We want an octocopter for survey crews who fly hyperspectral imagers over farmland and open pits. The imager and its gimbal weigh up to 10 kg and fill a box 350 x 350 mm and 450 mm high. It hangs under the belly, clear of the ground, with nothing in its view down and out to 60° each side. It takes 12 V at up to 3 A and a trigger line through a five-pin M12 A-coded plug. With 10 kg aboard I need 20 minutes of hover and a fifth of the charge left at landing. Without payload, 50 minutes to flat. Aim for 24 kg ready to fly without payload. Take-off mass may go up to 40 kg, and the payload mount has to bear 400 N.

Two people take it out in a van. Rigged, it can be 3 m across the propeller tips. For the road it has to stand in a space 1.4 m wide, 1.2 m long and 1.1 m high, with loose pieces packed beside it. Rigging it and changing batteries must need no tools, and nobody should be able to rig it so that a rotor turns the wrong way. It works in dust and rain, so IP64 for the body and whatever carries the rotors. Crews will land it hard on rough ground; say 1.5 m/s straight down with the imager on.

We're a start-up and expect to build about 30 a year. What matters most is getting the first few to crews this season and learning from them, so I don't want to wait months for tooling. If that clashes with the last kilo or the last few minutes, tell me what we lose. How it's made, and by whom, is up to you.

## Design

**What 10 kg and 20 minutes ask for**

I size everything for 37.2 kg: 27.2 kg of aircraft, my estimate for the build below, plus 10 kg of payload. That is 365 N, or 46 N per rotor in hover. Each rotor can lift 85 N, 680 N in all, which is 1.86 times the loaded weight and 1.73 times a 40 kg take-off mass.

The other load cases are one rotor at 85 N on the end of its arm, 400 N on the payload mount, and a landing at 1.5 m/s, which brings 0.5 x 37.2 x 1.5² = 42 J.

**Eight rotors in one plane**

Propellers of 711 mm on a 2,000 mm motor circle stand 765 mm apart, so their tips clear by 54 mm. The span is 2,711 mm.

Four arms with stacked pairs would be far more compact. But the lower propeller works in the upper one's wash. If that costs 15% more current, the loaded hover with reserve drops to about 19 minutes, below the target. The flat ring fits the 3 m limit, so I keep it.

**Drive and battery**

Loaded hover takes 1.5 N m per rotor at about 2,800 rpm, and full thrust takes 2.8 N m at 3,800 rpm. An 8108 outrunner is rated 1.9 N m, with a 2.8 N m peak, and drives the propeller directly through two sealed 6902 bearings. At 100 rpm/V it gives 0.095 N m/A, so the peak draws about 29 A. The branch has a 35 A fuse, a 40 A arm connector and a 60 A controller.

Four packs of 22.2 V and 22 Ah, two in series and twice in parallel, give 44.4 V and 44 Ah for 10 kg. Loaded hover draws about 95 A: 0.8 x 44 / 95 x 60 = 22 minutes with a fifth left. Hover current goes with mass to the power 1.5, so the empty aircraft draws about 59 A and flies 44 minutes.

A third string would lift that to about 52 minutes. It would also make the aircraft 32 kg empty and 42 kg loaded, over the 40 kg limit.

**An aluminium frame in a plastic skin**

With its body, arms and landing gear in carbon, the aircraft would come to about 24 kg. That also needs moulds, lay-up and cure before the first flight. I choose cut, turned and sawn aluminium inside vacuum-formed ASA, which costs about 3 kg.

ASA 1.5 mm thick is too soft to hold the arms, so the frame does it. Each arm's root tube, the spar, sits in two yokes 54 mm apart. At full thrust the outer yoke sees 85 x 720 = 61 N m, which presses on the yokes with 1.1 and 1.2 kN. A 55 x 0.8 mm tube then carries a nominal 36 MPa in the section through its pin hole, and about 108 MPa at the hole's edge, against 240 MPa at yield.

The yokes stand between a 1.5 mm deck and a 4 mm crown, 71 mm apart at mid-thickness. These take each arm's moment as a pair of forces of about 0.9 kN. The crown is cross-braced from arm to arm, so unequal thrusts load its bars along their length. Eight ribs under the deck carry the packs.

The shell floats on the frame in polyurethane sealant, with 4.8 mm holes round M3 screws. It can shrink and warp without moving an arm.

**Arms that come off, and only go back right**

Folding arms keep everything together. Folded down, though, a motor would hang 217 mm above the ground, and a 355 mm blade turned downward would hit it. The leads would also flex inside a hinge that has to keep rain out.

So each arm plugs in. A spigot of 60 mm diameter and 60 mm length carries the bending, and a hand-turned collar on five turns of M82 x 1.5 keeps it home. Power and signal meet in a floating connector.

A 4 mm key stands on top for clockwise arms and at the side for anticlockwise ones. Held upright, a wrong arm stops 37 mm short of home, before the contacts meet. Turned on its side it would pass the key, but then the connectors lie crosswise and don't mate.

Beyond the plug, the 55 mm tube steps down through a reducer to 35 mm, which saves mass towards the tip.

**Keeping the motor cool, dry and still**

A nylon pod holds motor and controller. The motor's cap is a fan that draws air through five floor slots, 1,180 mm² in all, past the controller's fins. The same slots drain rain. A bulkhead shuts the arm off from the open pod.

Ribs carry the motor's moment into the neck. I estimate that the motor nods at 80 to 100 Hz, and at 67 Hz at worst with warm nylon, against 63 Hz of rotor speed at full thrust. That margin is thin. The blades also pass at twice the rotor speed, 80 to 127 Hz from empty hover to full thrust, which is right where the motor nods. This has to be tested in flight. Before that, an aluminium bracket from tube to motor must lift the nod well past 127 Hz, at some cost in mass, and a run on a clamped arm must prove it.

**Gear that stays out of the picture**

Retracting legs would add drives and a way to fail. Fixed skids 1,240 mm apart lie at least 65° off the vertical, seen from anywhere on the bottom of a 450 mm payload, so they stay out of its view.

The payload plate is 637 mm above the ground, and the rails and braces leave 434 mm between them. Two channel stringers carry the payload to four hangers, which are screwed to the yokes. At 400 N a stringer sees 100 N x 153 mm = 15.3 N m, about 105 MPa at the edges of its flanges, in the section through its 8 mm hole. The 7075 legs, 22 x 1.5 mm, are the landing spring.

**Making 30 a year**

- Deck, crown, ribs, yokes and plates are laser-cut 6061. The yokes' bores are then milled to size.
- Sockets, plugs, collars and reducers are turned. Clamps and hangers are milled.
- Tubes are sawn, and those of the arms are drilled in jigs.
- Pods, root sleeves and battery stops are sintered PA12, so their ribs and bosses need no tool.
- Shell halves and dome are vacuum-formed over three raised tools. Besides these, only the strips behind the shell's seam need a form, to be bent over. The dome's skirt and the lip it seals on are 22° cones.

Motors, controllers, propellers, packs, connectors, latches and avionics are bought.

**Leads, assembly and service**

Leads run from a central fused board beside the ribs, up through the deck and out through the spars. The frame is screwed, pinned and bonded in the open, and cures on a table whose eight mandrels hold the sockets. Then the shell closes round it.

Board, power modules and socket carriers go in afterwards, so they come out again through the dome and the hatch. In the field, two latches free the dome, and straps and plugs free the packs.

**Check against the brief**

- Hover with 10 kg and a fifth left: 22 minutes by calculation, but on an estimated 95 A and without the brackets' mass. Not shown until a thrust stand confirms it: 20 minutes allow 105 A.
- 50 minutes without payload: missed, about 44.
- 24 kg without payload: missed, about 27.2 kg. This is the price of skipping carbon moulds; 50 minutes would need about 25 kg. Whether 44 minutes and 27.2 kg will do, both somewhat worse once the brackets are in, stays open until the buyer answers; if not, it takes the carbon build.
- 40 kg take-off: 37.2 kg by estimate, thrust 1.73 times weight at 40 kg. Brackets, sealing and the larger connectors and fuses have 2.8 kg left; to be weighed.
- 400 N on the mount: met by calculation for a load shared evenly by its four bolts, 105 MPa in the stringers against 240 MPa at yield. It is a strength figure: with 40 kg of payload, thrust would barely exceed weight.
- Span: met, 2,711 mm.
- Van space: met for the aircraft itself, 1,271 x 1,000 x 973 mm with the arms off, in 1,400 x 1,200 x 1,100 mm. The eight arms' place beside it is still to be laid out. Two people carry at most 20 kg each, at the 40 kg limit.
- Payload box, ground clearance and view: met, with 434 mm between the rails for a 350 mm box, 65° of clear view for 60°, and 187 mm left under the box.
- Payload supply: met, 12 V and 4 A (3 A asked) on an M12 A socket, with the trigger line. The socket's face is only 25.5 mm above the underside of the payload plate, so over the payload box a straight plug would need a recess, and the imager and gimbal fill that box. The socket therefore stands 222 mm out from the middle, 47 mm past the box's side and 15 mm past the plate's edge.
- No tools for rigging and batteries: met, with the propellers left on their arms and the payload left bolted to its plate.
- No wrong rotation: met for the arms and the propellers. A propeller of the wrong hand would tip the aircraft over at take-off, so the two hands have different screw circles, 20 mm for clockwise and 17 mm for anticlockwise, with motors drilled to match. On the wrong motor each hole misses its thread by 1.5 mm. A motor still fits an arm of either hand, so each change of motor needs a run on the clamped arm to show that the rotor turns the arm's way and blows downward. Blowing downward isn't enough: a motor of the wrong hand does that too, once two of its leads are swapped.
- IP64: to be tested for body and arms, missed at the pods. The pods are open and rely on rainproof motors and potted controllers. Both, and the plugs at the bulkheads, must be sealed to IP64 in their own right, and the cooling worked out anew.
- 1.5 m/s landing: to be tested. With the skids free to slide, I estimate that the legs take 77 J before they yield, against 42 J. On ground that grips the skids they take less. One skid landing first has only half, 38 J. Both cases must be worked out before release, and the legs strengthened if they fall short.
- About 30 a year, first aircraft this season: the processes suit it; the date is still to be shown, from the suppliers' delivery times.

Two more weak spots. At full power each battery string carries 120 A, exactly its connector's rating. The strings never share evenly, so connectors and 125 A fuses must go up a size. And the arms' bending modes, estimated at 16 to 31 Hz, are crossed each time the rotors run up. The rotors must idle above 1,860 rpm, and the run on the clamped arm must measure the stress in passing.

The model that follows still lacks three changes: the motors' brackets, whose section and joints have to be worked out for that stiffness, the larger battery connectors and fuses, and the sealing at the pods, with the cooling to suit. I won't release it for any flight until the first two are in, nor to crews until the pods are sealed.

design.py (build123d, millimetres) builds the pieces and their assembly, and ends with product, the parts list, where each made piece names the folder of its shop programs. Its other words: bodies: what moves as one, the first standing still; joins: how the copies of a body hold; joints: a tree, each at 0 in the pose drawn; stops: copies that meet at the end of a range; cables: drawn only; order: each copy with the way it comes from, and how far; show: about six seconds of the product at work; carries: the load of its use; yearly: how many are made in a year; spec: the ratings, loads, sizes and flows of such a product; drives: what moves each axis; tools: tool points with their payload; balances: it walks, flies, swims or balances. Part 1 of 4:

FILE: design.py
"""Survey octocopter: a round shell over an aluminium frame, with a latched dome, eight plug-in arms and a braced skid gear."""
import functools
import math

from build123d import *


# ---- Layout. Heights on the body count from the plane of the arms, radii from the upright centre line.
ARM_Z = 765  # plane of the arms above the floor
MOTOR_R = 1000
ARMS = 8
ARM_ANGLES = [360 / ARMS * (k + 0.5) for k in range(ARMS)]
HAND = [-1, 1] * (ARMS // 2)  # the sense of each rotor, seen from above
PROP_ANGLES = [96, 91, 96, 90, 93, 91, 92, 92]
GLUE, SEALANT = 0.15, 1  # bond lines: epoxy or acrylic; polyurethane, where the shell moves against metal
VOLTS, PEAK_AMPS = 44.4, 30  # twelve cells in series; the most that one motor draws

BODY_R, SIDE_R, WALL = 336, 170, 1.5  # widest radius; radius of the side's bulge
FLOOR, LEDGE, LIP = -94, 83.5, 96
BILGE_R, SHOULDER_R = 12, 5
LIP_FOOT_R, LIP_DRAFT, LIP_EDGE_RS, MOUTH_R = 305.8, 22, (1.5, 5), 290  # the cone that the dome seals on
STUB_D, STUB_END, FLARE_R = 74, 441.5, 90
STUB_GAP, STUB_HOLE_D = 1.5, 4.8  # the shell floats on the sockets in sealant: so far from their flanges, and 0.9 each way round their screws
STUB_SCREW_RS, SLEEVE_SCREW_R = (427, 406), 475
SEAM_GAP, SEAM_W, SEAM_T, SEAM_END, SEAM_INSET, SEAM_FLAT = GLUE, 14, 1.5, 401, 0.75, 2  # bond line, and strips behind the seam, which is filled and painted over
SCREW_CLOCK = (45, 135, 225, 315)  # round the arm, from its top
SQUARE, TOP_AND_BOTTOM, UNDERNEATH = (0, 90, 180, 270), (0, 180), (180,)
SINK_D, SINK = 7, 0.14  # countersink for ISO 10642 M3, and how far the head lies under the skin
LAMP_Z, BUTTON_Z, LAMP_HOLE_D, BUTTON_D = -68, -81, 6, 8
BEZEL_SIZE, LAMP_BOX, LENS_SIZE = (90, 15, 1.5), (35, 14, 6), (30, 10, 1.5)
LAMP_BOARD, LAMP_FLOOR = (28, 8, 1), 1.5
VENT_AT, VENT_D = (-190, 0), 12
STATIC_AT, STATIC_D, STATIC_L, NIPPLE = (190, 0), 8, 7, (2.5, 7)  # the barometer's port in the belly, and the nipples of its hose
AERIAL_AT, AERIAL_D, AERIAL_L = (70, 280), 10, 105  # two dipoles hang under the rear of the belly
SMA_D, SMA_PITCH, SMA_L, SMA_NUT, SMA_MATE, SMA_TAIL = 6.35, 25.4 / 36, 9, (8, 2), 4.5, 8  # SMA bulkhead socket, 1/4-36
PORT_AT, PORT_D = (-222, 130), 16  # payload socket, past the edge of the payload plate, so that a straight plug hangs beside the payload
PORT_MATE, PORT_CORE, PORT_DEEP, PORT_FACE, PORT_TAIL, PORT_CUP, PORT_FLANGE, PORT_PIN_D, PORT_PIN_R = 12, 8.4, 9, 10, 9, 4, (20, 3), 1, 2.75  # M12 A to IEC 61076-2-101

DOME_R, DOME_RISE, DOME_T, RIM_Z = 310, 120, 1.4, 88
SKIRT_H, KNUCKLE_R = 11, 5  # the turned-down rim, a cone like the lip
D_SEAL_W, D_SEAL_H, D_SEAL_UP, D_SEAL_SQUEEZE = 8, 6, 6, 1.8  # hollow seal inside the skirt, its middle so far up from the rim
LATCH_PAD = (30, 4, 6)  # the shut latches press the rim 1.5 into two rubber pads, which keep the toggles sprung

# ---- Toggle latch 50 x 18 and its catch plate
LATCH_TURNS = (0, 180)  # front, and the rear one
LATCH_Z = 71  # where the base touches the shell
LATCH_L, LATCH_W, LATCH_T, LATCH_BASE = 50, 18, 1, 27
LATCH_PIVOT_Z, LATCH_NOSE_R, LATCH_RIVET_D = 6.2, 4.8, 2.5
LATCH_HOLES = (-8, -22)
BAIL_D, BAIL_END, BAIL_X, BAIL_Z = 2, 19, -5, 4.6
BAIL_SEAT = 2.3  # height of the bail's bar over the dome, drawn down into the root of the hook
CATCH_L, CATCH_HOOK_W, CATCH_HOLE_X, CATCH_PITCH = 11.2, 9.5, 7, 10

# ---- Arm coupling; lengths count outward from the socket's face
JOINT_R = 452
SPIGOT_D, SPIGOT_L, SPIGOT_PLAY, SPIGOT_BORE = 60, 60, 0.1, 57  # H7 bore; hard anodising takes half of the play
THREAD_D, THREAD_PITCH, THREAD_L, COLLAR_TURNS = 82, 1.5, JOINT_R - STUB_END - STUB_GAP, 5  # M82 x 1.5
SEAT_D, LAND_W, END_LAND_W, SOCKET_WAIST_D, SOCKET_TAIL_D = STUB_D - 2 * (WALL + SEALANT), 7, 4, 62.2, 58  # the stub is bedded on three lands
SOCKET_STOP, SOCKET_LAP, WEB_BORE, WEB_T = -74, 20, 52, 2
KEY_D, KEY_L, KEY_Z, KEY_R, KEY_PRESS, KEY_SLOT_W, KEY_SLOT_R, KEY_FLARE = 4, 6, -25, 28.2, 0.03, 4.2, 27.8, (1, 3)
KEY_TURNS = {-1: 0, 1: 90}  # key on top for a clockwise arm and at the side for an anticlockwise one, so that neither fits the other's socket
SEAL_D, SEAL_BORE, SEAL_CORD, SEAL_Z, SEAL_GROOVE_W = 56.6, 56.5, 2, -7, 2.8  # groove and O-ring, squeezed 15 % and fitted with silicone grease
FLANGE_D, FLANGE_T, FERRULE_D, FERRULE_END, TUBE_STOP = 79, 2.5, 61.5, 29, 3
FERRULE_WAIST = (58.5, 6, 19)  # diameter, from and to
COLLAR_D, COLLAR_FROM, COLLAR_TO, COLLAR_EDGE_RS, COLLAR_BORE = 87, -8, 5, (2, 3), 75
COLLAR_RELIEF_D = 82.6  # squeezes the greased brake ring 10 %
LINK_W, LINK_H, LINK_PITCH, LINK_PIN_D, LINK_SIGNAL_PITCH, LINK_SIGNAL_D = 24, 12, 11, 4, 3, 1  # connector of the coupling
LINK_NOSE, LINK_LEAD_IN, LINK_FLOAT, LINK_BACKS = 10, 1.5, 0.8, (10, 15)  # depth of mating; chamfer; radial float of the body's half; length behind each flange
LINK_FLANGE_T, LINK_SCREW_R, LINK_WEB_T, LINK_BORE = 3, 23.5, 3, 41  # each half is screwed to a turned web, upright whichever way the key stands
BUSH_D, BUSH_L, BUSH_HEAD = 4.4, 3.2, (8.4, 0.8)  # float bush

SLEEVE_CONE, SLEEVE_END = 484, 508
SLEEVE_WALL, SLEEVE_BOSS_D = 1.5, 9
INNER_D, INNER_WALL, INNER_END = 55, 0.8, 770
OUTER_D, OUTER_WALL, OUTER_START, OUTER_END = 35, 0.8, 792, 936
REDUCER_LAPS, REDUCER_WALL = (20, 25), 1.3
SPAR_START = 221
RIVET_D, RIVET_HOLE_D, RIVET_GRIP, RIVET_HEAD, RIVET_BULB_D = 3, 3.1, 2.55, (6.3, 1.3), 4.3  # a rivet clocks each bonded lap and backs it up
POD_D, POD_TOP, POD_BOTTOM, POD_SIDE_R, POD_EDGE_R, POD_WALL, POD_MOUTH_D = 110, 26, -25, 48, 12, 1.8, 89.5
POD_NECK_R = 15
POD_LAP, POD_BORE, POD_PIN_X, POD_PIN_D, POD_PIN_L = 32, 26.5, -84, 3, 5
BULKHEAD_T, LEAD_PLUG, LEAD_PLUG_L = 3, (9, 19), 14  # wall that shuts the arm off from the open pod, and its connector
POST_R, POST_D, POST_BORE_D, POST_WEB_T, POST_WEB_Z = 37.5, 11.5, 9, 2, -12
POD_RIB_T, POD_RIB_Y, POD_TIE_Z = 3, 14, 5  # a rib runs from each side of the neck to the near post, and on under the controller's lug to the far one
POST_SLEEVE_D, POST_SLEEVE_L, POST_SLEEVE_HEAD = 6, 22, (8.5, 1.5)  # the pod screws clamp these, not the nylon
INLET_L, INLET_W, INLET_PITCH, INLETS = 60, 4, 7.5, 5  # slots in the floor let the cooling air in and the rain out
MOUNT_D, MOUNT_T, MOUNT_Z, MOUNT_BORE, MOUNT_PLAY = 88, 3, 13, 20, 0.2  # motor plate
MOUNT_NOTCH_X, MOUNT_NOTCH_W, MOUNT_VENT_R, MOUNT_VENT_D = 31, 15, 33, 12
ESC_SIZE, ESC_LUG_Y, ESC_LUG_T, ESC_GAP, ESC_FIN, ESC_FIN_PITCH, ESC_FINS = (56, 32, 14), 31, 5, 2.6, (1.2, 6), 4, 8  # its fins hang in the incoming air

# ---- 8108 outrunner, 100 rpm/V; heights from its base
MOTOR_Z = MOUNT_Z + MOUNT_T
MOTOR_D, MOTOR_H, MOTOR_BASE_D, MOTOR_BASE_T, MOTOR_PCD = 87, 28, 56, 5, 36
MOTOR_CAP_D, MOTOR_CAP_H = 89, 8
FAN_VANES, FAN_VANE, FAN_OUTLET, FAN_Z = 12, (19, 1.2), (17, 3), 21  # the cap is a radial fan, which draws the pod's air up through the stator
STATOR_D, STACK, STACK_Z, SLOTS, POLES, AIR_GAP, MAGNET_T = 81, 8, 10, 36, 42, 0.3, 1.5
FLUX_RING_BORE, FLUX_RING_ZS = STATOR_D + 2 * (AIR_GAP + MAGNET_T), (MOTOR_BASE_T + 1, MOTOR_H - MOTOR_CAP_H - 1)  # the steel band behind the magnets
BEARING_BORE, BEARING_D, BEARING_W, BEARING_ZS, TOWER_D = 15, 28, 7, (2, 13), 31.5  # 6902

# ---- Propeller 28 x 9.2 and its fixing
PILOT_D, PROP_SEAT_D, PROP_SEAT_T, HUB_D, HUB_T, HUB_PLATE_D, HUB_PLATE_T, HUB_PLATE_BORE = 10, 28, 7, 32, 6, 30, 2, 4
PROP_PCDS, PROP_TURNS = {-1: 20, 1: 17}, {-1: 0, 1: 45}  # a screw circle for each hand, so that neither propeller fits the other's motor; seat and hub plate have both, and are turned to suit
PROP_D = 711
# radius, chord, leading edge ahead of the axis, height of the leading edge, twist, thickness
BLADE = [(12, 27, 13, 3, 0, 5), (30, 30, 14, 4.5, 7, 5.5), (52, 44, 18, 8, 18, 5), (76, 61, 22, 10, 21, 5), (105, 68, 25, 11, 19, 4.6),
         (150, 65, 25, 11, 14, 4), (200, 56, 23, 10, 10.5, 3.4), (250, 46, 19, 9, 8.5, 2.7), (295, 36, 15, 8.5, 7, 2.1),
         (330, 27, 11, 8, 6.5, 1.6), (348, 20, 7, 7.5, 6, 1.2), (PROP_D / 2, 10, 1, 7, 6, 0.8)]

GEAR_D, SPLAY = 22, 31
GEAR_WALL, LEG_WALL, SKID_WALL = 0.8, 1.5, 1  # the legs are the landing spring
RAIL_Z, RAIL_L, BRACE_Z, FRAME_Y = -109, 784, -310, 228
TRACK, SKID_D, SKID_L, FOAM_D, FOAM_L, FOAM_RIB, FOAM_GROOVES = 1240, 16, 994, 30, 211, 17, 11
SKID_Z = FOAM_D / 2 - ARM_Z
RING_D, RING_L, END_CAP_H = 29, 8, 3
TEE_D, TEE_FOOT, TEE_FOOT_R, TEE_HEAD, TEE_SHOULDER = 30, -12, 10, 14, 18
TEE_LAP, TEE_HOLLOW_D, TEE_HOLLOW_Z, TEE_DRAIN_D, TEE_DRAIN_L = 25, 16, 11, 3, 9
CLAMP_ANGLE, CLAMP_W, CLAMP_H, CLAMP_WEB, CLAMP_GAP, CLAMP_PITCH, SADDLE_W, SADDLE_R = 90 - SPLAY, 37, 13, 1.5, 1, 30, 8, 2
BRACE_SADDLES, RAIL_SADDLES, BRANCH_SADDLES, BRANCH_START = (-19, 46), (-6, 52), (38, 69), 21
HANGER_L, HANGER_W, HANGER_CORNER_R, HANGER_PITCH, HANGER_TAP, CAP_H = 40, 14, 3, 31, 13, 16
HANGER_FLANGE, HANGER_LAND, HANGER_PLAY = (66, 36, 4), 1.5, 0.15  # length, width and corner radius; the land that stands between two yokes, and its play
PAYLOAD_W, PAYLOAD_L, PAYLOAD_T, PAYLOAD_CORNER = 414, 504, 1.5, (20, 30)
PAYLOAD_PITCH, PAYLOAD_HOLE_D = 150, 8  # the payload's dampers are bolted through plate and stringers
ACCESS_D = 6  # a hexagon key reaches the hangers' screws through plate and stringers, with the gear on
PAYLOAD_WINDOWS = [(0, 0, 150, 140), (0, 138, 150, 112), (0, 222, 120, 36), (154, 0, 86, 120), (154, 133, 86, 126), (154, 222, 66, 36)]  # x, y, width, length; mirrored both ways
STRINGER_W, STRINGER_H, STRINGER_T, STRINGER_PITCH, STRINGER_SCREWS, SCALLOP_D = 20, 15, 1.5, 140, 3, GEAR_D + 2

DECK_Z, DECK_T, DECK_R = -36, 1.5, 240  # an octagon, so far to its flats
TONGUE_W, TONGUE_END, TONGUE_WINDOW = 60, 288, (32, 32)  # it runs out under each spar
BAY_W, HATCH_W, HATCH_CORNER_R, HATCH_WINDOW_D, HATCH_SCREW = 184, 206, 12, 100, (97.5, 60)  # the way to board, fuses and main terminals
DECK_WINDOWS = [((116, 20), (164, 40)), ((182, 47), (220, 52))]  # between two ribs: the x and the half width at each end
YOKE_RS, YOKE_T, YOKE_RING_D, YOKE_BORE, YOKE_LEAD_IN = (226, 280), 6, 63, INNER_D + 0.2, 0.5  # each spar is bonded in two yokes, between deck and crown
YOKE_SHOULDER, YOKE_SCREW, YOKE_HEAD = 28, 24, 19.5  # half widths on the deck and under the crown
YOKE_LEGS, YOKE_LEG_W, YOKE_ARCH, YOKE_LEG_END = 18, 9.5, -39, -53  # two legs pass the deck, and a rib is screwed to one of them
YOKE_BASE, YOKE_SOLE, YOKE_FOOT_SCREW = -90, 6, 13  # over a rail the legs run on to a foot, which takes two of the hanger's screws
YOKE_PIN_R, SPAR_PIN_HOLE_D = 26, 4.1  # a pin in each yoke clocks the spar and backs up the bond
CROWN_Z, CROWN_T, CROWN_SCREW = 34, 4, 15  # crown and deck take the arms' moments, one in compression and one in tension
CROWN_W, CROWN_EYE_D, CROWN_CORNER_R = 4.5, 10, 2  # the crown is a truss, cross-braced from arm to arm, so that it takes unequal thrusts
RIB_T, RIB_TOE, RIB_START, RIB_HEEL, RIB_END = 1.5, 84, 112, 203, 286  # a rib carries deck and packs, and hangs by its tail on both yokes
RIB_TOE_H, RIB_TAIL_H, RIB_SCREW_Z, RIB_TABS, RIB_TAB_L, RIB_RIM, RIB_POST = 6, 20, -46, (140, 174), 10, 7, 158
RIB_BED = (6, 3)  # width and height of the sealant at its foot
RISER_R, RISER_GROMMET, GROMMET_LIP = 204.5, (25, 20, 30), 2  # where an arm's lead and its plug pass the deck; hole, bore and flange
PACK_SIZE, PACK_R, PACK_MAT_T, STRAP_Y, STRAP_W, STRAP_T = (65, 205, 90), 140, 2, 66, 20, 1.5
XT_SIZE, XT_PITCH, XT_SCREWS, XT_FLANGE_T, XT_BODY_H, XT_TAIL, XT_PLUG_H = (34, 17), 17, 46, 5, 24, 5, 20  # plug and socket of a pack
STOP_H, STOP_T, STOP_L, STOP_BASE_T, STOP_PLAY, STOP_GUSSET = 20, 2, 56, 2, 1.5, 12  # in each corner an angle stops the ends of two packs
CORNER_R, CORNER_SCREW, CORNER_RIM = 202, 34, 5  # along the diagonal: its two screws, and the sockets between them
WELL_R, WELL, WELL_PLAY = 199, (52, 54, 4), 0.3  # the window in the deck under it: length, width and corner radius
CARRIER_T, SKIRT_T, SKIRT_DEPTHS, INSERT = 6, 1.5, (6, 19), (4, 4)  # in two corners it carries both sockets of a string, and a skirt guards their terminals
FUSE_PITCH, FUSE_BLADE, FUSE_BODY = 30, (12, 42), (12, 16, 8)  # the bolt-down fuse that links the two sockets
PDB_D, PDB_T, PDB_SCREW_R, STANDOFF_L, STANDOFF_FLATS = 158, 1.5, 58, 10, 5.5  # the fuse holders lock in a board of 1.5 at most
PDB_PLUG_R, PDB_MAIN_PITCH, PDB_MAIN_ANGLES, PDB_PAYLOAD_ANGLE, PDB_HEADER_ANGLE = 62, 18, (45, 225), 135, 315  # all leads meet the board on one circle
BRANCH_SOCKET_H, BRANCH_HOLE_D, TERMINAL, TERMINAL_HOLE_D, LUG = 11, 3.7, (10, 8), 7.2, (17, 1.2, 7)  # terminal: diameter, height; lug: reach, palm, barrel
FUSE_PEG, FUSE_PEG_D = (44, 4), 2.4  # locates the holder of an arm's fuse: along the arm, and to its side
DAMPER_PITCH, DAMPER_H, DAMPER_NECK_D, TRAY_W, TRAY_T, TRAY_WAIST, TRAY_BAY = 90, 14, 8, 110, 1.5, 56, 70
AUTOPILOT_SIZE, AUTOPILOT_PORT_X = (44, 84, 16), 14
MAST_ARM, MAST_L, MAST_FLANGE_D, MAST_FLANGE_T, MAST_LAP, MAST_PCD, MAST_BORE = 3, 52, 32, 2, 15, 24, 10  # on the crown, between the yokes of an arm far from the main leads
SATELLITE_D, SATELLITE_H = 54, 15
MODULE_R, MODULE_SIZE, MODULE_POST_RS = 98, (34, 30, 16), (88, 105)  # it lies in the bay's corner, bolted to the board by its two bars
RADIO_R, REGULATOR_R, REGULATOR_SIZE = 82, 122, (50, 26, 13)
FEED_R, FEED_GROMMET, LAMP_FEED_Y, MAST_FEED = 92, (12, 8, 16), -80, (78, -12)

# ---- Standard fasteners: head diameter and height
CAP_HEADS = {3: (5.5, 3), 4: (7, 4)}  # ISO 4762
BUTTON_HEADS = {3: (5.7, 1.65), 4: (7.6, 2.2), 5: (9.5, 2.75)}  # ISO 7380
SUNK_HEADS = {3: 6.72}  # ISO 10642
HEAD_FLANGES = {3: (6.9, 0.7)}  # ISO 7380-2
CLEAR, CLOSE_FIT = {3: 3.4, 4: 4.5}, 3.2  # clearance holes, and the close one for M3
CLINCH_HOLE_D, WASHER_T = 4.2, 0.5  # self-clinching nut M3; washer M3

UP = (Align.CENTER, Align.CENTER, Align.MIN)
DOWN = (Align.CENTER, Align.CENTER, Align.MAX)
FLIP = Rot(180, 0, 0)


def sin(angle):
    return math.sin(math.radians(angle))


def cos(angle):
    return math.cos(math.radians(angle))


def polar(r, angle):
    return r * cos(angle), r * sin(angle)


def from_above(place):
    return tuple(place.position)[:2]


def leg_x(z):
    """Half the gear's width at height z."""
    return TRACK / 2 - (z - SKID_Z) * sin(SPLAY) / cos(SPLAY)


def meet(a, ra, b, rb, toward):
    """Of the two points where circles about a and b cross, the one that lies further toward a direction."""
    a, b = Vector(a), Vector(b)
    way, span = (b - a).normalized(), (b - a).length
    run = (ra**2 - rb**2 + span**2) / (2 * span)
    side = Vector(-way.Y, way.X) * math.sqrt(ra**2 - run**2)
    return max(a + way * run + side, a + way * run - side, key=lambda p: p.dot(Vector(toward)))


def slant(centre, point):
    return math.degrees(math.atan2(point.Y - centre[1], point.X - centre[0]))


def on_skin(centre, radius, rise, bearing):
    """On an arc of the outline: z is the outward normal, x runs up the slope."""
    r, z = Vector(centre).X + radius * cos(rise), Vector(centre).Y + radius * sin(rise)
    return Rot(0, 0, bearing) * Location(Plane((r, 0, z), x_dir=(-sin(rise), 0, cos(rise)), z_dir=(cos(rise), 0, sin(rise))))


def on_side(z, bearing=-90):
    return on_skin(SIDE_CENTRE, SIDE_R, math.degrees(math.asin(z / SIDE_R)), bearing)


def radial(r):
    """On an arm's axis: z points outward, x up."""
    return Location(Plane((r, 0, 0), x_dir=(0, 0, 1), z_dir=(1, 0, 0)))


def round_arm(radius, z, clock=SCREW_CLOCK):
    """Places round an arm's axis, z pointing away from it."""
    return [Pos(0, 0, z) * Rot(0, 0, a) * Pos(radius, 0, 0) * Rot(0, 90, 0) for a in clock]


# ---- Places worked out from the sizes
KNUCKLE = (DOME_R - SKIRT_H * math.tan(math.radians(LIP_DRAFT)), SKIRT_H)
DOME_SPHERE = (KNUCKLE[0] ** 2 + (DOME_RISE - SKIRT_H) ** 2) / (2 * (DOME_RISE - SKIRT_H))
SIDE_CENTRE, DOME_CENTRE = (BODY_R - SIDE_R, 0), (0, RIM_Z + DOME_RISE - DOME_SPHERE)
INNER_FLOOR, DECK_TOP, HATCH_TOP = FLOOR + WALL, DECK_Z + DECK_T, DECK_Z + 2 * DECK_T
TURNS = [Rot(0, 0, a) for a in ARM_ANGLES]
QUARTERS = [Rot(0, 0, 90 * k) for k in range(4)]
STUB_SCREWS = [t * radial(0) * p for t in TURNS for r in STUB_SCREW_RS for p in round_arm(STUB_D / 2, r)]
HANGER_ARMS = (1, 2, 5, 6)
HANGER_R, YOKE_MID = FRAME_Y / cos(ARM_ANGLES[0]), sum(YOKE_RS) / 2  # these arms cross the rails between their yokes
HANGERS = [polar(HANGER_R, ARM_ANGLES[k]) for k in HANGER_ARMS]
HANGER_WINDOW = (HANGER_FLANGE[0] + 2 * SEALANT, HANGER_FLANGE[1] + 2 * SEALANT, HANGER_FLANGE[2] + SEALANT)
HANGER_WINDOWS = [TURNS[k] * Pos(YOKE_MID) for k in HANGER_ARMS]
HANGER_SCREWS = [from_above(TURNS[k] * Pos(r, s * YOKE_FOOT_SCREW)) for k in HANGER_ARMS for r in YOKE_RS for s in (-1, 1)]
RIBS = [t * Pos(0, hand * (YOKE_LEGS + RIB_T / 2)) for t, hand in zip(TURNS, HAND)]  # beside the arm, on the side of the pack's middle
DIAGONALS = [q * Rot(0, 0, 45) for q in QUARTERS]
AERIALS = [(s * AERIAL_AT[0], AERIAL_AT[1]) for s in (1, -1)]
LATCH = on_side(LATCH_Z) * Pos(-sum(LATCH_HOLES) / 2, 0, 0)
BAIL_PIVOT = (LATCH * Pos(BAIL_X, 0, BAIL_Z)).position
BAIL_BAR = meet((-BAIL_PIVOT.Y, BAIL_PIVOT.Z), BAIL_END - BAIL_D / 2 - BAIL_X, DOME_CENTRE, math.hypot(DOME_SPHERE + BAIL_SEAT, CATCH_HOLE_X - BAIL_D / 2), (0, 1))
BAIL_DIP = slant((-BAIL_PIVOT.Y, BAIL_PIVOT.Z), BAIL_BAR) - 90 - math.degrees(math.asin(LATCH_Z / SIDE_R))
CATCH_RISE = slant(DOME_CENTRE, BAIL_BAR) + math.degrees(math.atan2(CATCH_HOLE_X - BAIL_D / 2, DOME_SPHERE + BAIL_SEAT))
CATCH = on_skin(DOME_CENTRE, DOME_SPHERE, CATCH_RISE, -90) * Pos(-CATCH_HOLE_X, 0, 0)
LATCHES, CATCHES = ([Rot(0, 0, a) * place for a in LATCH_TURNS] for place in (LATCH, CATCH))
LATCH_SCREWS = [p * Pos(x, 0, 0) for p in LATCHES for x in LATCH_HOLES]
CATCH_SCREWS = [p * Pos(CATCH_HOLE_X, s * CATCH_PITCH / 2, 0) for p in CATCHES for s in (-1, 1)]
PDB_SCREWS = [polar(PDB_SCREW_R, 90 * k) for k in range(4)]
PORT_PINS = [polar(PORT_PIN_R, 45 + 90 * k) for k in range(4)] + [(0, 0)]
BELLY_HOLES = [*((p, CLEAR[3]) for p in PDB_SCREWS), *((p, 6.5) for p in AERIALS), (VENT_AT, VENT_D + 0.2), (STATIC_AT, STATIC_D + 0.2), (PORT_AT, PORT_D + 0.2)]
SHELL_HOLES = ([(p, STUB_HOLE_D) for p in STUB_SCREWS if p.position.Z < 0] + [(on_side(LAMP_Z), LAMP_HOLE_D), (on_side(BUTTON_Z), BUTTON_D + 0.2)]
               + [(Pos(x, y, FLOOR) * FLIP, d) for (x, y), d in BELLY_HOLES])
TOP_HOLES = [(p, STUB_HOLE_D) for p in STUB_SCREWS if p.position.Z > 0] + [(p, CLOSE_FIT) for p in LATCH_SCREWS]
DOME_HOLES = [Pos(0, 0, -RIM_Z) * p for p in CATCH_SCREWS]
CROWN_SCREWS = [from_above(t * Pos(r, s * CROWN_SCREW)) for t in TURNS for r in YOKE_RS for s in (-1, 1)]
DECK_SCREWS = [from_above(t * Pos(r, s * YOKE_SCREW)) for t in TURNS for r in YOKE_RS for s in (-1, 1)]
HATCH_SCREWS = [from_above(q * Pos(*HATCH_SCREW)) for q in QUARTERS]
CORNER_SCREWS = [from_above(d * Pos(CORNER_R, s * CORNER_SCREW)) for d in DIAGONALS for s in (-1, 1)]
SOCKET_SCREWS = [(CORNER_R + s * XT_SCREWS / 2, side * FUSE_PITCH / 2) for side in (-1, 1) for s in (-1, 1)]
POSTS = [polar(POST_R, 45 + 90 * k) for k in range(4)]
POST_SEAT = MOUNT_Z - POST_SLEEVE_L
MOUNT_TAPS = POSTS + [(0, ESC_LUG_Y), (0, -ESC_LUG_Y)]
MOTOR_SCREWS = [polar(MOTOR_PCD / 2, 45 + 90 * k) for k in range(4)]
PROP_SCREWS = {hand: [polar(d / 2, 45 + 90 * k) for k in range(4)] for hand, d in PROP_PCDS.items()}
PROP_CLEARS = [polar(d / 2, 45 + 90 * k - PROP_TURNS[hand]) for hand, d in PROP_PCDS.items() for k in range(4)]
MAST_SCREWS = [polar(MAST_PCD / 2, 120 * k) for k in range(3)]
MAST_FOOT = TURNS[MAST_ARM] * Pos(YOKE_MID)
MAST_TAPS = [from_above(MAST_FOOT * Pos(p)) for p in MAST_SCREWS]
DAMPERS = [(sx * DAMPER_PITCH / 2, sy * DAMPER_PITCH / 2) for sx in (-1, 1) for sy in (-1, 1)]
STRINGER_X = HANGERS[0][0]  # in line with the hangers
STRINGER_HOLES = [(k - (STRINGER_SCREWS - 1) / 2) * STRINGER_PITCH for k in range(STRINGER_SCREWS)]
STRINGER_L = 2 * FRAME_Y + HANGER_L
STRINGER_DRILLS = {CLEAR[3]: [(x, 0) for x in STRINGER_HOLES], CLEAR[4]: [(s * FRAME_Y + t * HANGER_PITCH / 2, 0) for s in (-1, 1) for t in (-1, 1)],
                   PAYLOAD_HOLE_D: [(s * PAYLOAD_PITCH / 2, 0) for s in (-1, 1)],
                   ACCESS_D: [(y, STRINGER_X - x) for x, y in HANGER_SCREWS if abs(x - STRINGER_X) < STRINGER_W / 2 and abs(y) < FRAME_Y]}
FEEDS = [polar(FEED_R, 45 + 90 * k) for k in range(4)] + [(0, LAMP_FEED_Y), from_above(TURNS[MAST_ARM] * Pos(MAST_FEED))]
PDB_MAINS = [Rot(0, 0, a) * Pos(PDB_PLUG_R, s * PDB_MAIN_PITCH / 2) for a in PDB_MAIN_ANGLES for s in (-1, 1)]  # plus and minus of each string
PDB_BRANCHES = [[t * Pos(PDB_PLUG_R, s * LINK_PITCH / 2) for s in (1, -1)] for t in TURNS]
LINK_TAPS = [polar(LINK_SCREW_R, a) for a in SQUARE]
SPAR_L = JOINT_R + SOCKET_STOP - SPAR_START
INNER_L = INNER_END - JOINT_R - TUBE_STOP
OUTER_L = OUTER_END - OUTER_START
LEG_L = round((RAIL_Z - SKID_Z) / cos(SPLAY) - BRANCH_START - TEE_SHOULDER)
BRACE_L = 2 * round(leg_x(BRACE_Z) - BRANCH_START)
PAYLOAD_Z = RAIL_Z - CAP_H - STRINGER_T - PAYLOAD_T
PDB_UNDER = INNER_FLOOR + STANDOFF_L
PDB_TOP = PDB_UNDER + PDB_T
TRAY_Z = HATCH_TOP + DAMPER_H


def outline(rows, plane=Plane.XY):
    """A sketch through corners (u, v) or (u, v, corner radius)."""
    with BuildSketch() as sketch:
        Polygon(*[r[:2] for r in rows], align=None)
        for r in rows:
            if len(r) > 2:
                fillet(sketch.vertices().sort_by_distance(r[:2])[0], r[2])
    return plane * sketch.sketch


def window(corners, rim, radius):
    """What is left of a polygon inside a rim, with round corners."""
    with BuildSketch() as sketch:
        Polygon(*corners, align=None)
        offset(amount=-rim - radius, kind=Kind.INTERSECTION)
        offset(amount=radius)
    return sketch.sketch


def turned(outside, inside):
    """The half section of a round piece, from its outer and inner contour, both running up z."""
    return outline(outside + inside[::-1], Plane.XZ)


def both_sides(rows):
    return rows + [(-r[0], *r[1:]) for r in rows[::-1]]


# ================================================================ Body
@functools.cache
def hull(wall, stub_end):
    """The closed body, set in by wall: a bulging drum with a lip on top, and eight flared stubs."""
    low, high, lean = FLOOR + wall, LEDGE - wall, wall * cos(LIP_DRAFT) / (1 + sin(LIP_DRAFT))
    side = [(SIDE_CENTRE[0] + math.sqrt((SIDE_R - wall) ** 2 - z**2), z) for z in (low, 0, high)]
    lip = [(LIP_FOOT_R - lean, high), (LIP_FOOT_R - (LIP - LEDGE) * sin(LIP_DRAFT) / cos(LIP_DRAFT) - lean, LIP - wall)]
    with BuildPart() as body:
        with BuildSketch(Plane.XZ) as section:
            with BuildLine():
                ThreePointArc(*side)
                Polyline(side[2], *lip, (0, LIP - wall), (0, low), side[0])
            make_face()
            for corner, radius in ((side[0], BILGE_R - wall), (side[2], SHOULDER_R - wall), (lip[0], LIP_EDGE_RS[0] + wall), (lip[1], LIP_EDGE_RS[1] - wall)):
                fillet(section.vertices().sort_by_distance(corner)[0], radius)
        revolve(axis=Axis.Z)
        for angle in ARM_ANGLES:
            with BuildSketch(Plane.YZ.rotated((0, 0, angle)).offset(MOUTH_R)):
                Circle(STUB_D / 2 - wall)
            extrude(amount=stub_end - MOUTH_R)
        fillet(body.edges().filter_by(GeomType.BSPLINE), FLARE_R + wall)
    return body.part


def shell_half(keep, holes):
    with BuildPart() as half:
        add(hull(0, STUB_END))
        add(hull(WALL, STUB_END + 1), mode=Mode.SUBTRACT)
        split(bisect_by=Plane.XY.offset(SEAM_GAP / 2 if keep == Keep.TOP else -SEAM_GAP / 2), keep=keep)
        for d in sorted({d for _, d in holes}):
            with Locations(*[p for p, size in holes if size == d]):
                Hole(d / 2, 2 * WALL)
    return half.part


def make_body_shell():
    with BuildPart() as shell:
        add(shell_half(Keep.BOTTOM, SHELL_HOLES))
        with BuildSketch(Plane.XY.offset(FLOOR)):
            with Locations(*HANGER_WINDOWS):
                RectangleRounded(*HANGER_WINDOW)
        extrude(amount=WALL, mode=Mode.SUBTRACT)
    return shell.part


def make_shell_top():
    with BuildPart() as top:
        add(shell_half(Keep.TOP, TOP_HOLES))
        with Locations((0, 0, LIP)):
            Hole(MOUTH_R, 2 * WALL)
    return top.part


SEAM_R, SEAM_FLARE_R = BODY_R - WALL - GLUE, FLARE_R + WALL + GLUE
SEAM_SIDE = STUB_D / 2 - WALL - SEAM_INSET + SEAM_FLARE_R  # of the flare's centre, from the arm's axis
SEAM_TOUCH = math.degrees(math.asin(SEAM_SIDE / (SEAM_R + SEAM_FLARE_R)))
SEAM_ARCS = (ARM_ANGLES[0] - SEAM_TOUCH - math.degrees(SEAM_FLAT / 2 / SEAM_R),
             90 - SEAM_TOUCH - math.degrees(((SEAM_R + SEAM_FLARE_R) * cos(SEAM_TOUCH) - SEAM_END + SEAM_FLAT / 2) / SEAM_FLARE_R))  # half the body's arc, and each flare's


def make_seam_strip():
    """Lies across +x: it follows the body between two stubs, and runs out along their flares."""
    with BuildPart() as strip:
        with BuildLine() as path:
            body = CenterArc((0, 0), SEAM_R - SEAM_T / 2, 0, SEAM_ARCS[0])
            flat = PolarLine(body @ 1, SEAM_FLAT, direction=body % 1)
            JernArc(flat @ 1, flat % 1, SEAM_FLARE_R + SEAM_T / 2, -SEAM_ARCS[1])
        with BuildSketch(Plane.XZ):
            with Locations((SEAM_R - SEAM_T / 2, 0)):
                Rectangle(SEAM_T, SEAM_W)
        sweep(path=path.line)
        mirror(about=Plane.XZ)
    return strip.part


def make_latch_pad():
    with BuildPart() as pad:
        Box(*LATCH_PAD, align=UP)
    return pad.part


def dome_section(wall, below=0):
    """Half of the dome's filled section, set in by wall, with its skirt run on so far below the rim."""
    centre, radius = Vector(0, DOME_RISE - DOME_SPHERE), DOME_SPHERE - wall
    up = Vector(-sin(LIP_DRAFT), cos(LIP_DRAFT))
    rim = Vector(DOME_R - wall / up.Y, 0) - up * below / up.Y
    along = (centre - rim).dot(up)
    knuckle = rim + up * (along + math.sqrt(along**2 + radius**2 - (rim - centre).length ** 2))
    with BuildSketch(Plane.XZ) as section:
        with BuildLine():
            Polyline((0, DOME_RISE - wall), (0, -below), rim, knuckle)
            RadiusArc(knuckle, (0, DOME_RISE - wall), -radius)
        make_face()
        fillet(section.vertices().sort_by_distance(knuckle)[0], KNUCKLE_R - wall)
    return section.sketch


def make_dome():
    with BuildPart() as dome:
        revolve(dome_section(0), Axis.Z)
        revolve(dome_section(DOME_T), Axis.Z, mode=Mode.SUBTRACT)
        with Locations(*DOME_HOLES):
            Hole(CLOSE_FIT / 2, 2 * DOME_T)
    return dome.part


def make_lamp_bezel():
    girth = SIDE_R + SIDE_CENTRE[0] / math.sqrt(1 - (LAMP_Z / SIDE_R) ** 2)  # the shell's curve across the bezel
    with BuildPart() as bezel:
        with BuildSketch(Plane.XY.offset(-5)):
            RectangleRounded(BEZEL_SIZE[1], BEZEL_SIZE[0], 2)
        extrude(amount=10)
        with Locations(Pos(0, 0, -girth) * Rot(0, 90, 0)):
            Cylinder(girth + BEZEL_SIZE[2], 30, mode=Mode.INTERSECT)
        with BuildSketch(Plane.XY.offset(-1)):
            RectangleRounded(LAMP_BOX[1], LAMP_BOX[0], 2)
        extrude(amount=LAMP_BOX[2] + 1)
        with Locations(Pos(0, 0, -girth) * Rot(0, 90, 0)):
            Cylinder(girth, 30, mode=Mode.SUBTRACT)
        with Locations((0, 0, LAMP_BOX[2])):
            Box(LENS_SIZE[1] + 0.3, LENS_SIZE[0] + 0.3, LENS_SIZE[2], align=DOWN, mode=Mode.SUBTRACT)
            Box(LAMP_BOARD[1] + 0.4, LAMP_BOARD[0] + 0.4, LAMP_BOX[2] - LAMP_FLOOR, align=DOWN, mode=Mode.SUBTRACT)
            Hole(LAMP_HOLE_D / 2)
    return bezel.part


def make_lamp_lens():
    with BuildPart() as lens:
        with BuildSketch():
            RectangleRounded(*LENS_SIZE[:2], 1)
        extrude(amount=LENS_SIZE[2])
    return lens.part


def make_lamp_board():
    with BuildPart() as board:
        Box(*LAMP_BOARD, align=UP)
    return board.part


# ================================================================ Deck, hatch, crown, yokes and ribs
def make_deck():
    root = (DECK_R - TONGUE_W / 2 * sin(ARM_ANGLES[0])) / cos(ARM_ANGLES[0])
    tongue = [(root, -TONGUE_W / 2, 12), (TONGUE_END, -TONGUE_W / 2, 5), (TONGUE_END, TONGUE_W / 2, 5), (root, TONGUE_W / 2, 12)]
    with BuildPart() as deck:
        with BuildSketch():
            add(outline([(*from_above(t * Pos(x, y)), radius) for t in TURNS for x, y, radius in tongue]))
            RectangleRounded(BAY_W, BAY_W, HATCH_CORNER_R, mode=Mode.SUBTRACT)
            with Locations(*TURNS):
                with Locations(*[(r, 0) for r in YOKE_RS]):
                    RectangleRounded(YOKE_T + 0.4, 2 * YOKE_LEGS + 0.4, 0.5, mode=Mode.SUBTRACT)
                with Locations((YOKE_MID, 0)):
                    RectangleRounded(*TONGUE_WINDOW, 10, mode=Mode.SUBTRACT)
                with Locations((RISER_R, 0)):
                    Circle(RISER_GROMMET[0] / 2, mode=Mode.SUBTRACT)
            with Locations(*DECK_SCREWS):
                Circle(CLEAR[3] / 2, mode=Mode.SUBTRACT)
            with Locations(*RIBS), Locations(*[(r, 0) for r in RIB_TABS]):
                Rectangle(RIB_TAB_L + 0.3, RIB_T + 0.2, mode=Mode.SUBTRACT)
            with Locations(*DIAGONALS), Locations((WELL_R, 0)):
                RectangleRounded(*WELL, mode=Mode.SUBTRACT)
            with Locations(*QUARTERS):
                for (x0, y0), (x1, y1) in DECK_WINDOWS:
                    add(outline([(x0, -y0, 10), (x1, -y1, 10), (x1, y1, 10), (x0, y0, 10)]), mode=Mode.SUBTRACT)
                with Locations(*[(PACK_R + sx * (PACK_SIZE[0] + STRAP_T) / 2, sy * STRAP_Y) for sx in (-1, 1) for sy in (-1, 1)]):
                    SlotOverall(STRAP_W + 4, STRAP_T + 1.5, rotation=90, mode=Mode.SUBTRACT)
        extrude(amount=DECK_T)
        with Locations(*HATCH_SCREWS, *CORNER_SCREWS):
            Hole(CLINCH_HOLE_D / 2)
    return deck.part


def make_hatch():
    with BuildPart() as hatch:
        with BuildSketch():
            RectangleRounded(HATCH_W, HATCH_W, HATCH_CORNER_R)
            Circle(HATCH_WINDOW_D / 2, mode=Mode.SUBTRACT)
            with Locations(*DAMPERS):
                Circle(DAMPER_NECK_D / 2, mode=Mode.SUBTRACT)
            with Locations(*FEEDS):
                Circle(FEED_GROMMET[0] / 2, mode=Mode.SUBTRACT)
            with Locations(*HATCH_SCREWS):
                Circle(CLEAR[3] / 2, mode=Mode.SUBTRACT)
        extrude(amount=DECK_T)
    return hatch.part


def make_crown():
    """A truss over the sixteen yokes: a frame on each spar, and from arm to arm an outer chord and two crossed struts."""
    inner, outer = ([[from_above(t * Pos(r, s * CROWN_SCREW)) for s in (-1, 1)] for t in TURNS] for r in YOKE_RS)
    (x0, y0), (x1, y1) = inner[0][0], outer[0][0]
    crossings = [polar((x0 * y1 + x1 * y0) / (y0 + y1), angle + ARM_ANGLES[0]) for angle in ARM_ANGLES]
    with BuildPart() as crown:
        with BuildSketch():
            Polygon(*[p for pair in outer for p in pair], align=None)
            offset(amount=CROWN_W / 2)
            add(window([p for pair, crossing in zip(inner, crossings) for p in (*pair, crossing)], CROWN_W / 2, CROWN_CORNER_R), mode=Mode.SUBTRACT)
            for k, crossing in enumerate(crossings):
                n = (k + 1) % ARMS
                bays = [(inner[k][1], outer[k][1], crossing), (outer[k][1], outer[n][0], crossing), (outer[n][0], inner[n][0], crossing)]
                for corners in bays + [(inner[k][0], outer[k][0], outer[k][1], inner[k][1])] * (k != MAST_ARM):
                    add(window(corners, CROWN_W / 2, CROWN_CORNER_R), mode=Mode.SUBTRACT)
            with Locations(*CROWN_SCREWS):
                Circle(CROWN_EYE_D / 2)
                Circle(CLEAR[3] / 2, mode=Mode.SUBTRACT)
        extrude(amount=CROWN_T)
        with Locations(*MAST_TAPS):
            Hole(3 / 2)  # M3
    return crown.part


# place and depth of the M3 threads: for crown, deck and rib, which may lie on either side; and for a hanger
YOKE_TAPS = [(Pos(s * y, z, YOKE_T / 2) * turn, 7.5) for s in (-1, 1)
             for y, z, turn in ((CROWN_SCREW, CROWN_Z, Rot(-90, 0, 0)), (YOKE_SCREW, DECK_TOP, Rot(90, 0, 0)), (YOKE_LEGS, RIB_SCREW_Z, Rot(0, 90 * s, 0)))]
FOOT_TAPS = [(Pos(s * YOKE_FOOT_SCREW, YOKE_BASE, YOKE_T / 2) * Rot(90, 0, 0), 9) for s in (-1, 1)]
YOKE_PIN = Pos(0, CROWN_Z, YOKE_T / 2) * Rot(-90, 0, 0)


def yoke_plate(bottom, sole, taps):
    gap = YOKE_LEGS - YOKE_LEG_W
    with BuildPart() as yoke:
        with BuildSketch():
            add(outline(both_sides([(YOKE_LEGS, bottom, 1), (YOKE_LEGS, DECK_TOP), (YOKE_SHOULDER, DECK_TOP), (YOKE_SHOULDER, 0), (YOKE_HEAD, 0), (YOKE_HEAD, CROWN_Z, 1)])))
            add(outline(both_sides([(gap, bottom + sole, 4) if sole else (gap, bottom), (gap, YOKE_ARCH, 4)])), mode=Mode.SUBTRACT)
            Circle(YOKE_RING_D / 2)
            Circle(YOKE_BORE / 2, mode=Mode.SUBTRACT)
        extrude(amount=YOKE_T)
        chamfer([e for e in yoke.edges().group_by(Axis.Z)[-1].filter_by(GeomType.CIRCLE) if abs(e.radius - YOKE_BORE / 2) < 0.01], YOKE_LEAD_IN)
        with Locations(YOKE_PIN):
            Hole((KEY_D - KEY_PRESS) / 2, CROWN_Z - YOKE_PIN_R)
        for place, depth in taps:
            with Locations(place):
                Hole(3 / 2, depth)  # M3
    return yoke.part


def make_yoke():
    return yoke_plate(YOKE_LEG_END, 0, YOKE_TAPS)


def make_gear_yoke():
    return yoke_plate(YOKE_BASE, YOKE_SOLE, YOKE_TAPS + FOOT_TAPS)


def make_rib():
    foot, tail, root = INNER_FLOOR + SEALANT, DECK_Z - RIB_TAIL_H, YOKE_RS[0] + YOKE_T
    with BuildPart() as rib:
        with BuildSketch():
            add(outline([(RIB_TOE, foot), (RIB_HEEL, foot), (root, tail, 10), (RIB_END, tail, 4), (RIB_END, DECK_Z), (RIB_START, DECK_Z), (RIB_TOE, foot + RIB_TOE_H, 2)]))
            with Locations(*[(r, DECK_Z) for r in RIB_TABS]):
                Rectangle(RIB_TAB_L, 2 * DECK_T - 0.2)
            for corners in ([(RIB_TOE, foot), (RIB_POST + RIB_RIM / 2, foot), (RIB_POST + RIB_RIM / 2, DECK_Z), (RIB_START, DECK_Z)],
                            [(RIB_POST - RIB_RIM / 2, foot), (RIB_HEEL - RIB_RIM, foot), (root - RIB_RIM, DECK_Z), (RIB_POST - RIB_RIM / 2, DECK_Z)]):
                add(window(corners, RIB_RIM, 10), mode=Mode.SUBTRACT)
            with Locations(*[(r, RIB_SCREW_Z) for r in YOKE_RS]):
                Circle(CLOSE_FIT / 2, mode=Mode.SUBTRACT)
        extrude(amount=RIB_T)
    return rib.part


def make_distribution_board():
    with BuildPart() as board:
        Cylinder(PDB_D / 2, PDB_T, align=UP)
        with Locations(*PDB_SCREWS):
            Hole(CLOSE_FIT / 2)
        with Locations(*PDB_MAINS):
            Hole(TERMINAL_HOLE_D / 2)
        with Locations(*[p for pair in PDB_BRANCHES for p in pair]):
            Hole(BRANCH_HOLE_D / 2)
        with Locations(*TURNS), Locations(FUSE_PEG):
            Hole(FUSE_PEG_D / 2)
    return board.part


def make_pack_mat():
    with BuildPart() as mat:
        with BuildSketch():
            RectangleRounded(PACK_SIZE[0] - 2, PACK_SIZE[1], 4)
        extrude(amount=PACK_MAT_T)
    return mat.part

def corner_stop(reach):
    """An angle on a plate, in the corner between two packs; x runs out along the diagonal, from the centre of the body."""
    apex, half, (gx, gy) = (PACK_SIZE[1] / 2 + STOP_PLAY) / cos(45), CORNER_SCREW + CORNER_RIM, polar(STOP_L, 45)
    side = [(apex + gx, gy), (CORNER_R + CORNER_RIM, half, 4), (reach, WELL[1] / 2, 4)]
    with BuildPart() as wall:
        extrude(outline([(0, 0), (STOP_T, 0), (STOP_T, STOP_H), (STOP_T / 2, STOP_H), (0, STOP_H - STOP_T)], Plane.YZ), amount=STOP_L)  # with a lead-in for the pack
        extrude(outline([(STOP_T, 0), (STOP_T + STOP_GUSSET, 0), (STOP_T + STOP_GUSSET, STOP_BASE_T), (STOP_T, STOP_H)], Plane.YZ.offset(STOP_L)), amount=-STOP_T)  # gusset
    with BuildPart() as stop:
        add(Pos(apex) * Rot(0, 0, -45) * wall.part)
        split(bisect_by=Plane.XZ)
        mirror(about=Plane.XZ)
        extrude(outline([(apex, 0), *[(x, -y, *r) for x, y, *r in side], *side[::-1]]), amount=STOP_BASE_T)
        with Locations((CORNER_R, 0)), GridLocations(0, 2 * CORNER_SCREW, 1, 2):
            Hole(CLEAR[3] / 2)
    return stop.part


def make_pack_stop():
    with BuildPart() as stop:
        add(corner_stop(CORNER_R + 3 * CORNER_RIM))
        with BuildSketch():
            with Locations((WELL_R + CORNER_RIM, 0)):
                RectangleRounded(WELL[0], WELL[1] - 2 * CORNER_RIM, 10)
        extrude(amount=STOP_BASE_T, mode=Mode.SUBTRACT)
    return stop.part


def make_socket_carrier():
    """It is wired on the bench, and lifts out of the deck with its sockets, fuse and leads."""
    flange = (XT_SCREWS + XT_SIZE[1], XT_SIZE[1] + 3)
    skirt = (WELL[0] - 2 * WELL_PLAY, WELL[1] - 2 * WELL_PLAY, WELL[2] - WELL_PLAY)
    with BuildPart() as carrier:
        add(corner_stop(CORNER_R + flange[0] / 2 + 2))
        with BuildSketch():
            with Locations((CORNER_R, 0)), GridLocations(0, FUSE_PITCH, 1, 2):
                SlotOverall(flange[0], flange[1] + 1)
        extrude(amount=CARRIER_T)
        with BuildSketch():
            with Locations((WELL_R, 0)):
                RectangleRounded(*skirt)
                RectangleRounded(skirt[0] - 2 * SKIRT_T, skirt[1] - 2 * SKIRT_T, skirt[2] - SKIRT_T, mode=Mode.SUBTRACT)
        extrude(amount=-SKIRT_DEPTHS[1])
        with Locations((WELL_R - WELL[0] / 2, 0, -SKIRT_DEPTHS[0])):
            Box(2 * WELL[2], WELL[1], SKIRT_DEPTHS[1], align=DOWN, mode=Mode.SUBTRACT)  # the two leads leave here
        with Locations((CORNER_R, 0, 0)), GridLocations(0, FUSE_PITCH, 1, 2):
            Box(XT_SIZE[0] + 0.6, XT_SIZE[1] + 0.6, CARRIER_T, align=UP, mode=Mode.SUBTRACT)
        with Locations((0, 0, CARRIER_T)), Locations(*SOCKET_SCREWS):
            Hole(INSERT[0] / 2, CARRIER_T)
    return carrier.part


def make_autopilot_tray():
    with BuildPart() as tray:
        with BuildSketch():
            RectangleRounded(TRAY_W, TRAY_W, (TRAY_W - DAMPER_PITCH) / 2)
            with GridLocations(TRAY_W, 0, 2, 1):
                RectangleRounded(TRAY_W - TRAY_WAIST, TRAY_BAY, 12, mode=Mode.SUBTRACT)
            with Locations(*DAMPERS):
                Circle(DAMPER_NECK_D / 2, mode=Mode.SUBTRACT)
        extrude(amount=TRAY_T)
    return tray.part


MAST_SPIGOT_R = SKID_D / 2 - SKID_WALL - GLUE
MAST_FLANGE_OUT = [(MAST_FLANGE_D / 2, 0), (MAST_FLANGE_D / 2, MAST_FLANGE_T), (MAST_SPIGOT_R, MAST_FLANGE_T),
                   (MAST_SPIGOT_R, MAST_FLANGE_T + MAST_LAP - 0.5), (MAST_SPIGOT_R - 0.5, MAST_FLANGE_T + MAST_LAP)]
MAST_FLANGE_IN = [(MAST_BORE / 2, 0), (MAST_BORE / 2, MAST_FLANGE_T + MAST_LAP)]


def make_mast_flange():
    with BuildPart() as flange:
        revolve(turned(MAST_FLANGE_OUT, MAST_FLANGE_IN), Axis.Z)
        with Locations(*MAST_SCREWS):
            Hole(CLEAR[3] / 2)
    return flange.part


# ================================================================ Tubes
def tube(d, wall, length):
    with BuildPart() as piece:
        with BuildSketch():
            Circle(d / 2)
            Circle(d / 2 - wall, mode=Mode.SUBTRACT)
        extrude(amount=length)
    return piece.part


def drilled_tube(d, wall, length, holes):
    with BuildPart() as piece:
        add(tube(d, wall, length))
        for place, size in holes:
            with Locations(place):
                Hole(size / 2, 3)
    return piece.part


SOCKET_RIVET_Z, BIG_RIVET_Z, SMALL_RIVET_Z = SOCKET_STOP - SOCKET_LAP / 2, -REDUCER_LAPS[0] / 2, OUTER_START - INNER_END + REDUCER_LAPS[1] / 2
OUTER_PIN, = round_arm(OUTER_D / 2, MOTOR_R + POD_PIN_X - OUTER_START, UNDERNEATH)
SPAR_HOLES = ([(p, SPAR_PIN_HOLE_D) for r in YOKE_RS for p in round_arm(INNER_D / 2, r - SPAR_START, [-turn for turn in KEY_TURNS.values()])]  # a pair for each way that the key can stand
              + [(p, RIVET_HOLE_D) for p in round_arm(INNER_D / 2, JOINT_R + SOCKET_RIVET_Z - SPAR_START, TOP_AND_BOTTOM)])
INNER_HOLES = ([(p, CLOSE_FIT) for p in round_arm(INNER_D / 2, SLEEVE_SCREW_R - JOINT_R - TUBE_STOP)]
               + [(p, RIVET_HOLE_D) for p in round_arm(INNER_D / 2, INNER_L + BIG_RIVET_Z, UNDERNEATH)])
OUTER_HOLES = [(p, RIVET_HOLE_D) for p in (OUTER_PIN, *round_arm(OUTER_D / 2, INNER_END + SMALL_RIVET_Z - OUTER_START, UNDERNEATH))]


def make_spar():
    return drilled_tube(INNER_D, INNER_WALL, SPAR_L, SPAR_HOLES)


def make_inner_tube():
    return drilled_tube(INNER_D, INNER_WALL, INNER_L, INNER_HOLES)


def make_outer_tube():
    return drilled_tube(OUTER_D, OUTER_WALL, OUTER_L, OUTER_HOLES)


def make_rail():
    return tube(GEAR_D, GEAR_WALL, RAIL_L)


def make_brace():
    return tube(GEAR_D, GEAR_WALL, BRACE_L)


def make_leg():
    return tube(GEAR_D, LEG_WALL, LEG_L)


def make_skid():
    return tube(SKID_D, SKID_WALL, SKID_L)


def make_mast():
    return tube(SKID_D, SKID_WALL, MAST_L)


# ================================================================ Arm coupling
TUBE_SEAT_R = INNER_D / 2 + GLUE
SOCKET_END, SOCKET_FLOOR = SOCKET_STOP - SOCKET_LAP, SOCKET_STOP + LINK_WEB_T
LANDS = [r - JOINT_R for r in STUB_SCREW_RS]
SOCKET_RELIEFS = [(LANDS[0] + LAND_W / 2, -THREAD_L - END_LAND_W), (LANDS[1] + LAND_W / 2, LANDS[0] - LAND_W / 2)]
SOCKET_OUT = [(SOCKET_TAIL_D / 2, SOCKET_END), (SOCKET_TAIL_D / 2, SOCKET_STOP - 3), (SOCKET_WAIST_D / 2, SOCKET_STOP + 1), (SOCKET_WAIST_D / 2, LANDS[1] - LAND_W / 2),
              (SEAT_D / 2, LANDS[1] - LAND_W / 2), (SEAT_D / 2, -THREAD_L), (THREAD_D / 2 - 1, -THREAD_L), (THREAD_D / 2, 1 - THREAD_L), (THREAD_D / 2, -1), (THREAD_D / 2 - 1, 0)]
SOCKET_IN = [(TUBE_SEAT_R + 0.5, SOCKET_END), (TUBE_SEAT_R, SOCKET_END + 0.5), (TUBE_SEAT_R, SOCKET_STOP), (LINK_BORE / 2, SOCKET_STOP), (LINK_BORE / 2, SOCKET_FLOOR),
             (SPIGOT_D / 2, SOCKET_FLOOR), (SPIGOT_D / 2, -2), (SPIGOT_D / 2 + 0.8, 0)]
SOCKET_RIVETS = round_arm(SOCKET_TAIL_D / 2, SOCKET_RIVET_Z, TOP_AND_BOTTOM)
SOCKET_TAPS = [p for r in STUB_SCREW_RS for p in round_arm(SEAT_D / 2, r - JOINT_R)]
SOCKET_KEY = Pos(SEAT_D / 2, 0, KEY_Z) * Rot(0, 90, 0)


def make_socket():
    with BuildPart() as socket:
        revolve(turned(SOCKET_OUT, SOCKET_IN), Axis.Z)
        for start, end in SOCKET_RELIEFS:
            revolve(turned([(SEAT_D, start), (SEAT_D, end)], [(SOCKET_WAIST_D / 2, start), (SOCKET_WAIST_D / 2, end)]), Axis.Z, mode=Mode.SUBTRACT)
        with Locations(*SOCKET_TAPS):
            Hole(3 / 2, 6)  # M3
        with Locations((0, 0, SOCKET_FLOOR)), Locations(*LINK_TAPS):
            Hole(3 / 2, LINK_WEB_T)  # M3
        with Locations(*SOCKET_RIVETS):
            Hole(RIVET_HOLE_D / 2, 3)
        with Locations(SOCKET_KEY):
            Hole((KEY_D - KEY_PRESS) / 2, KEY_L)
    return socket.part


SPIGOT_R = (SPIGOT_D - SPIGOT_PLAY) / 2
PLUG_OUT = [(SPIGOT_R - 0.5, -SPIGOT_L), (SPIGOT_R, 1.5 - SPIGOT_L), (SPIGOT_R, 0), (FLANGE_D / 2 - 0.3, 0), (FLANGE_D / 2, 0.3), (FLANGE_D / 2, FLANGE_T - 0.3),
            (FLANGE_D / 2 - 0.3, FLANGE_T), (FERRULE_D / 2, FLANGE_T), (FERRULE_D / 2, FERRULE_END - 0.5), (FERRULE_D / 2 - 0.5, FERRULE_END)]
PLUG_RELIEFS = [(SPIGOT_BORE, LINK_WEB_T - SPIGOT_L, SEAL_Z - 4), (SPIGOT_BORE - 3, SEAL_Z - 4, TUBE_STOP - WEB_T)]  # bore, from, to
PLUG_IN = [(LINK_BORE / 2, -SPIGOT_L), (LINK_BORE / 2, LINK_WEB_T - SPIGOT_L), *[(bore / 2, z) for bore, *ends in PLUG_RELIEFS for z in ends],
           (WEB_BORE / 2, TUBE_STOP - WEB_T), (WEB_BORE / 2, TUBE_STOP), (TUBE_SEAT_R, TUBE_STOP), (TUBE_SEAT_R, FERRULE_END - 0.5), (TUBE_SEAT_R + 0.5, FERRULE_END)]
PLUG_TAPS = round_arm(FERRULE_D / 2, SLEEVE_SCREW_R - JOINT_R)
KEY_SLOT_END = KEY_Z + 1


def make_plug():
    with BuildPart() as plug:
        revolve(turned(PLUG_OUT, PLUG_IN), Axis.Z)
        revolve(turned(*[[(d / 2, z) for z in FERRULE_WAIST[1:]] for d in (FLANGE_D, FERRULE_WAIST[0])]), Axis.Z, mode=Mode.SUBTRACT)
        with BuildSketch(Plane.XZ):  # groove for O-ring 56.5 x 2
            with Locations((SEAL_D / 2, SEAL_Z)):
                Rectangle(2 * SEAL_CORD, SEAL_GROOVE_W, align=(Align.MIN, Align.CENTER))
        revolve(axis=Axis.Z, mode=Mode.SUBTRACT)
        with BuildSketch(Plane.YZ.offset(KEY_SLOT_R)):
            with Locations((0, -SPIGOT_L)):
                SlotCenterToCenter(2 * (SPIGOT_L + KEY_SLOT_END), KEY_SLOT_W, rotation=90)
            Polygon(*both_sides([(KEY_SLOT_W / 2 + KEY_FLARE[0], -SPIGOT_L), (KEY_SLOT_W / 2, KEY_FLARE[1] - SPIGOT_L)]), align=None)  # lead-in
        extrude(amount=KEY_L, mode=Mode.SUBTRACT)
        with Locations(*PLUG_TAPS):
            Hole(3 / 2, 4)  # M3
        with Locations((0, 0, -SPIGOT_L)), Locations(*LINK_TAPS):
            Hole(3 / 2, LINK_WEB_T)  # M3
    return plug.part


COLLAR_RELIEF = COLLAR_FROM + COLLAR_TURNS * THREAD_PITCH
COLLAR_OUT = [(COLLAR_D / 2, z, r) for z, r in zip((COLLAR_FROM, COLLAR_TO), COLLAR_EDGE_RS)]
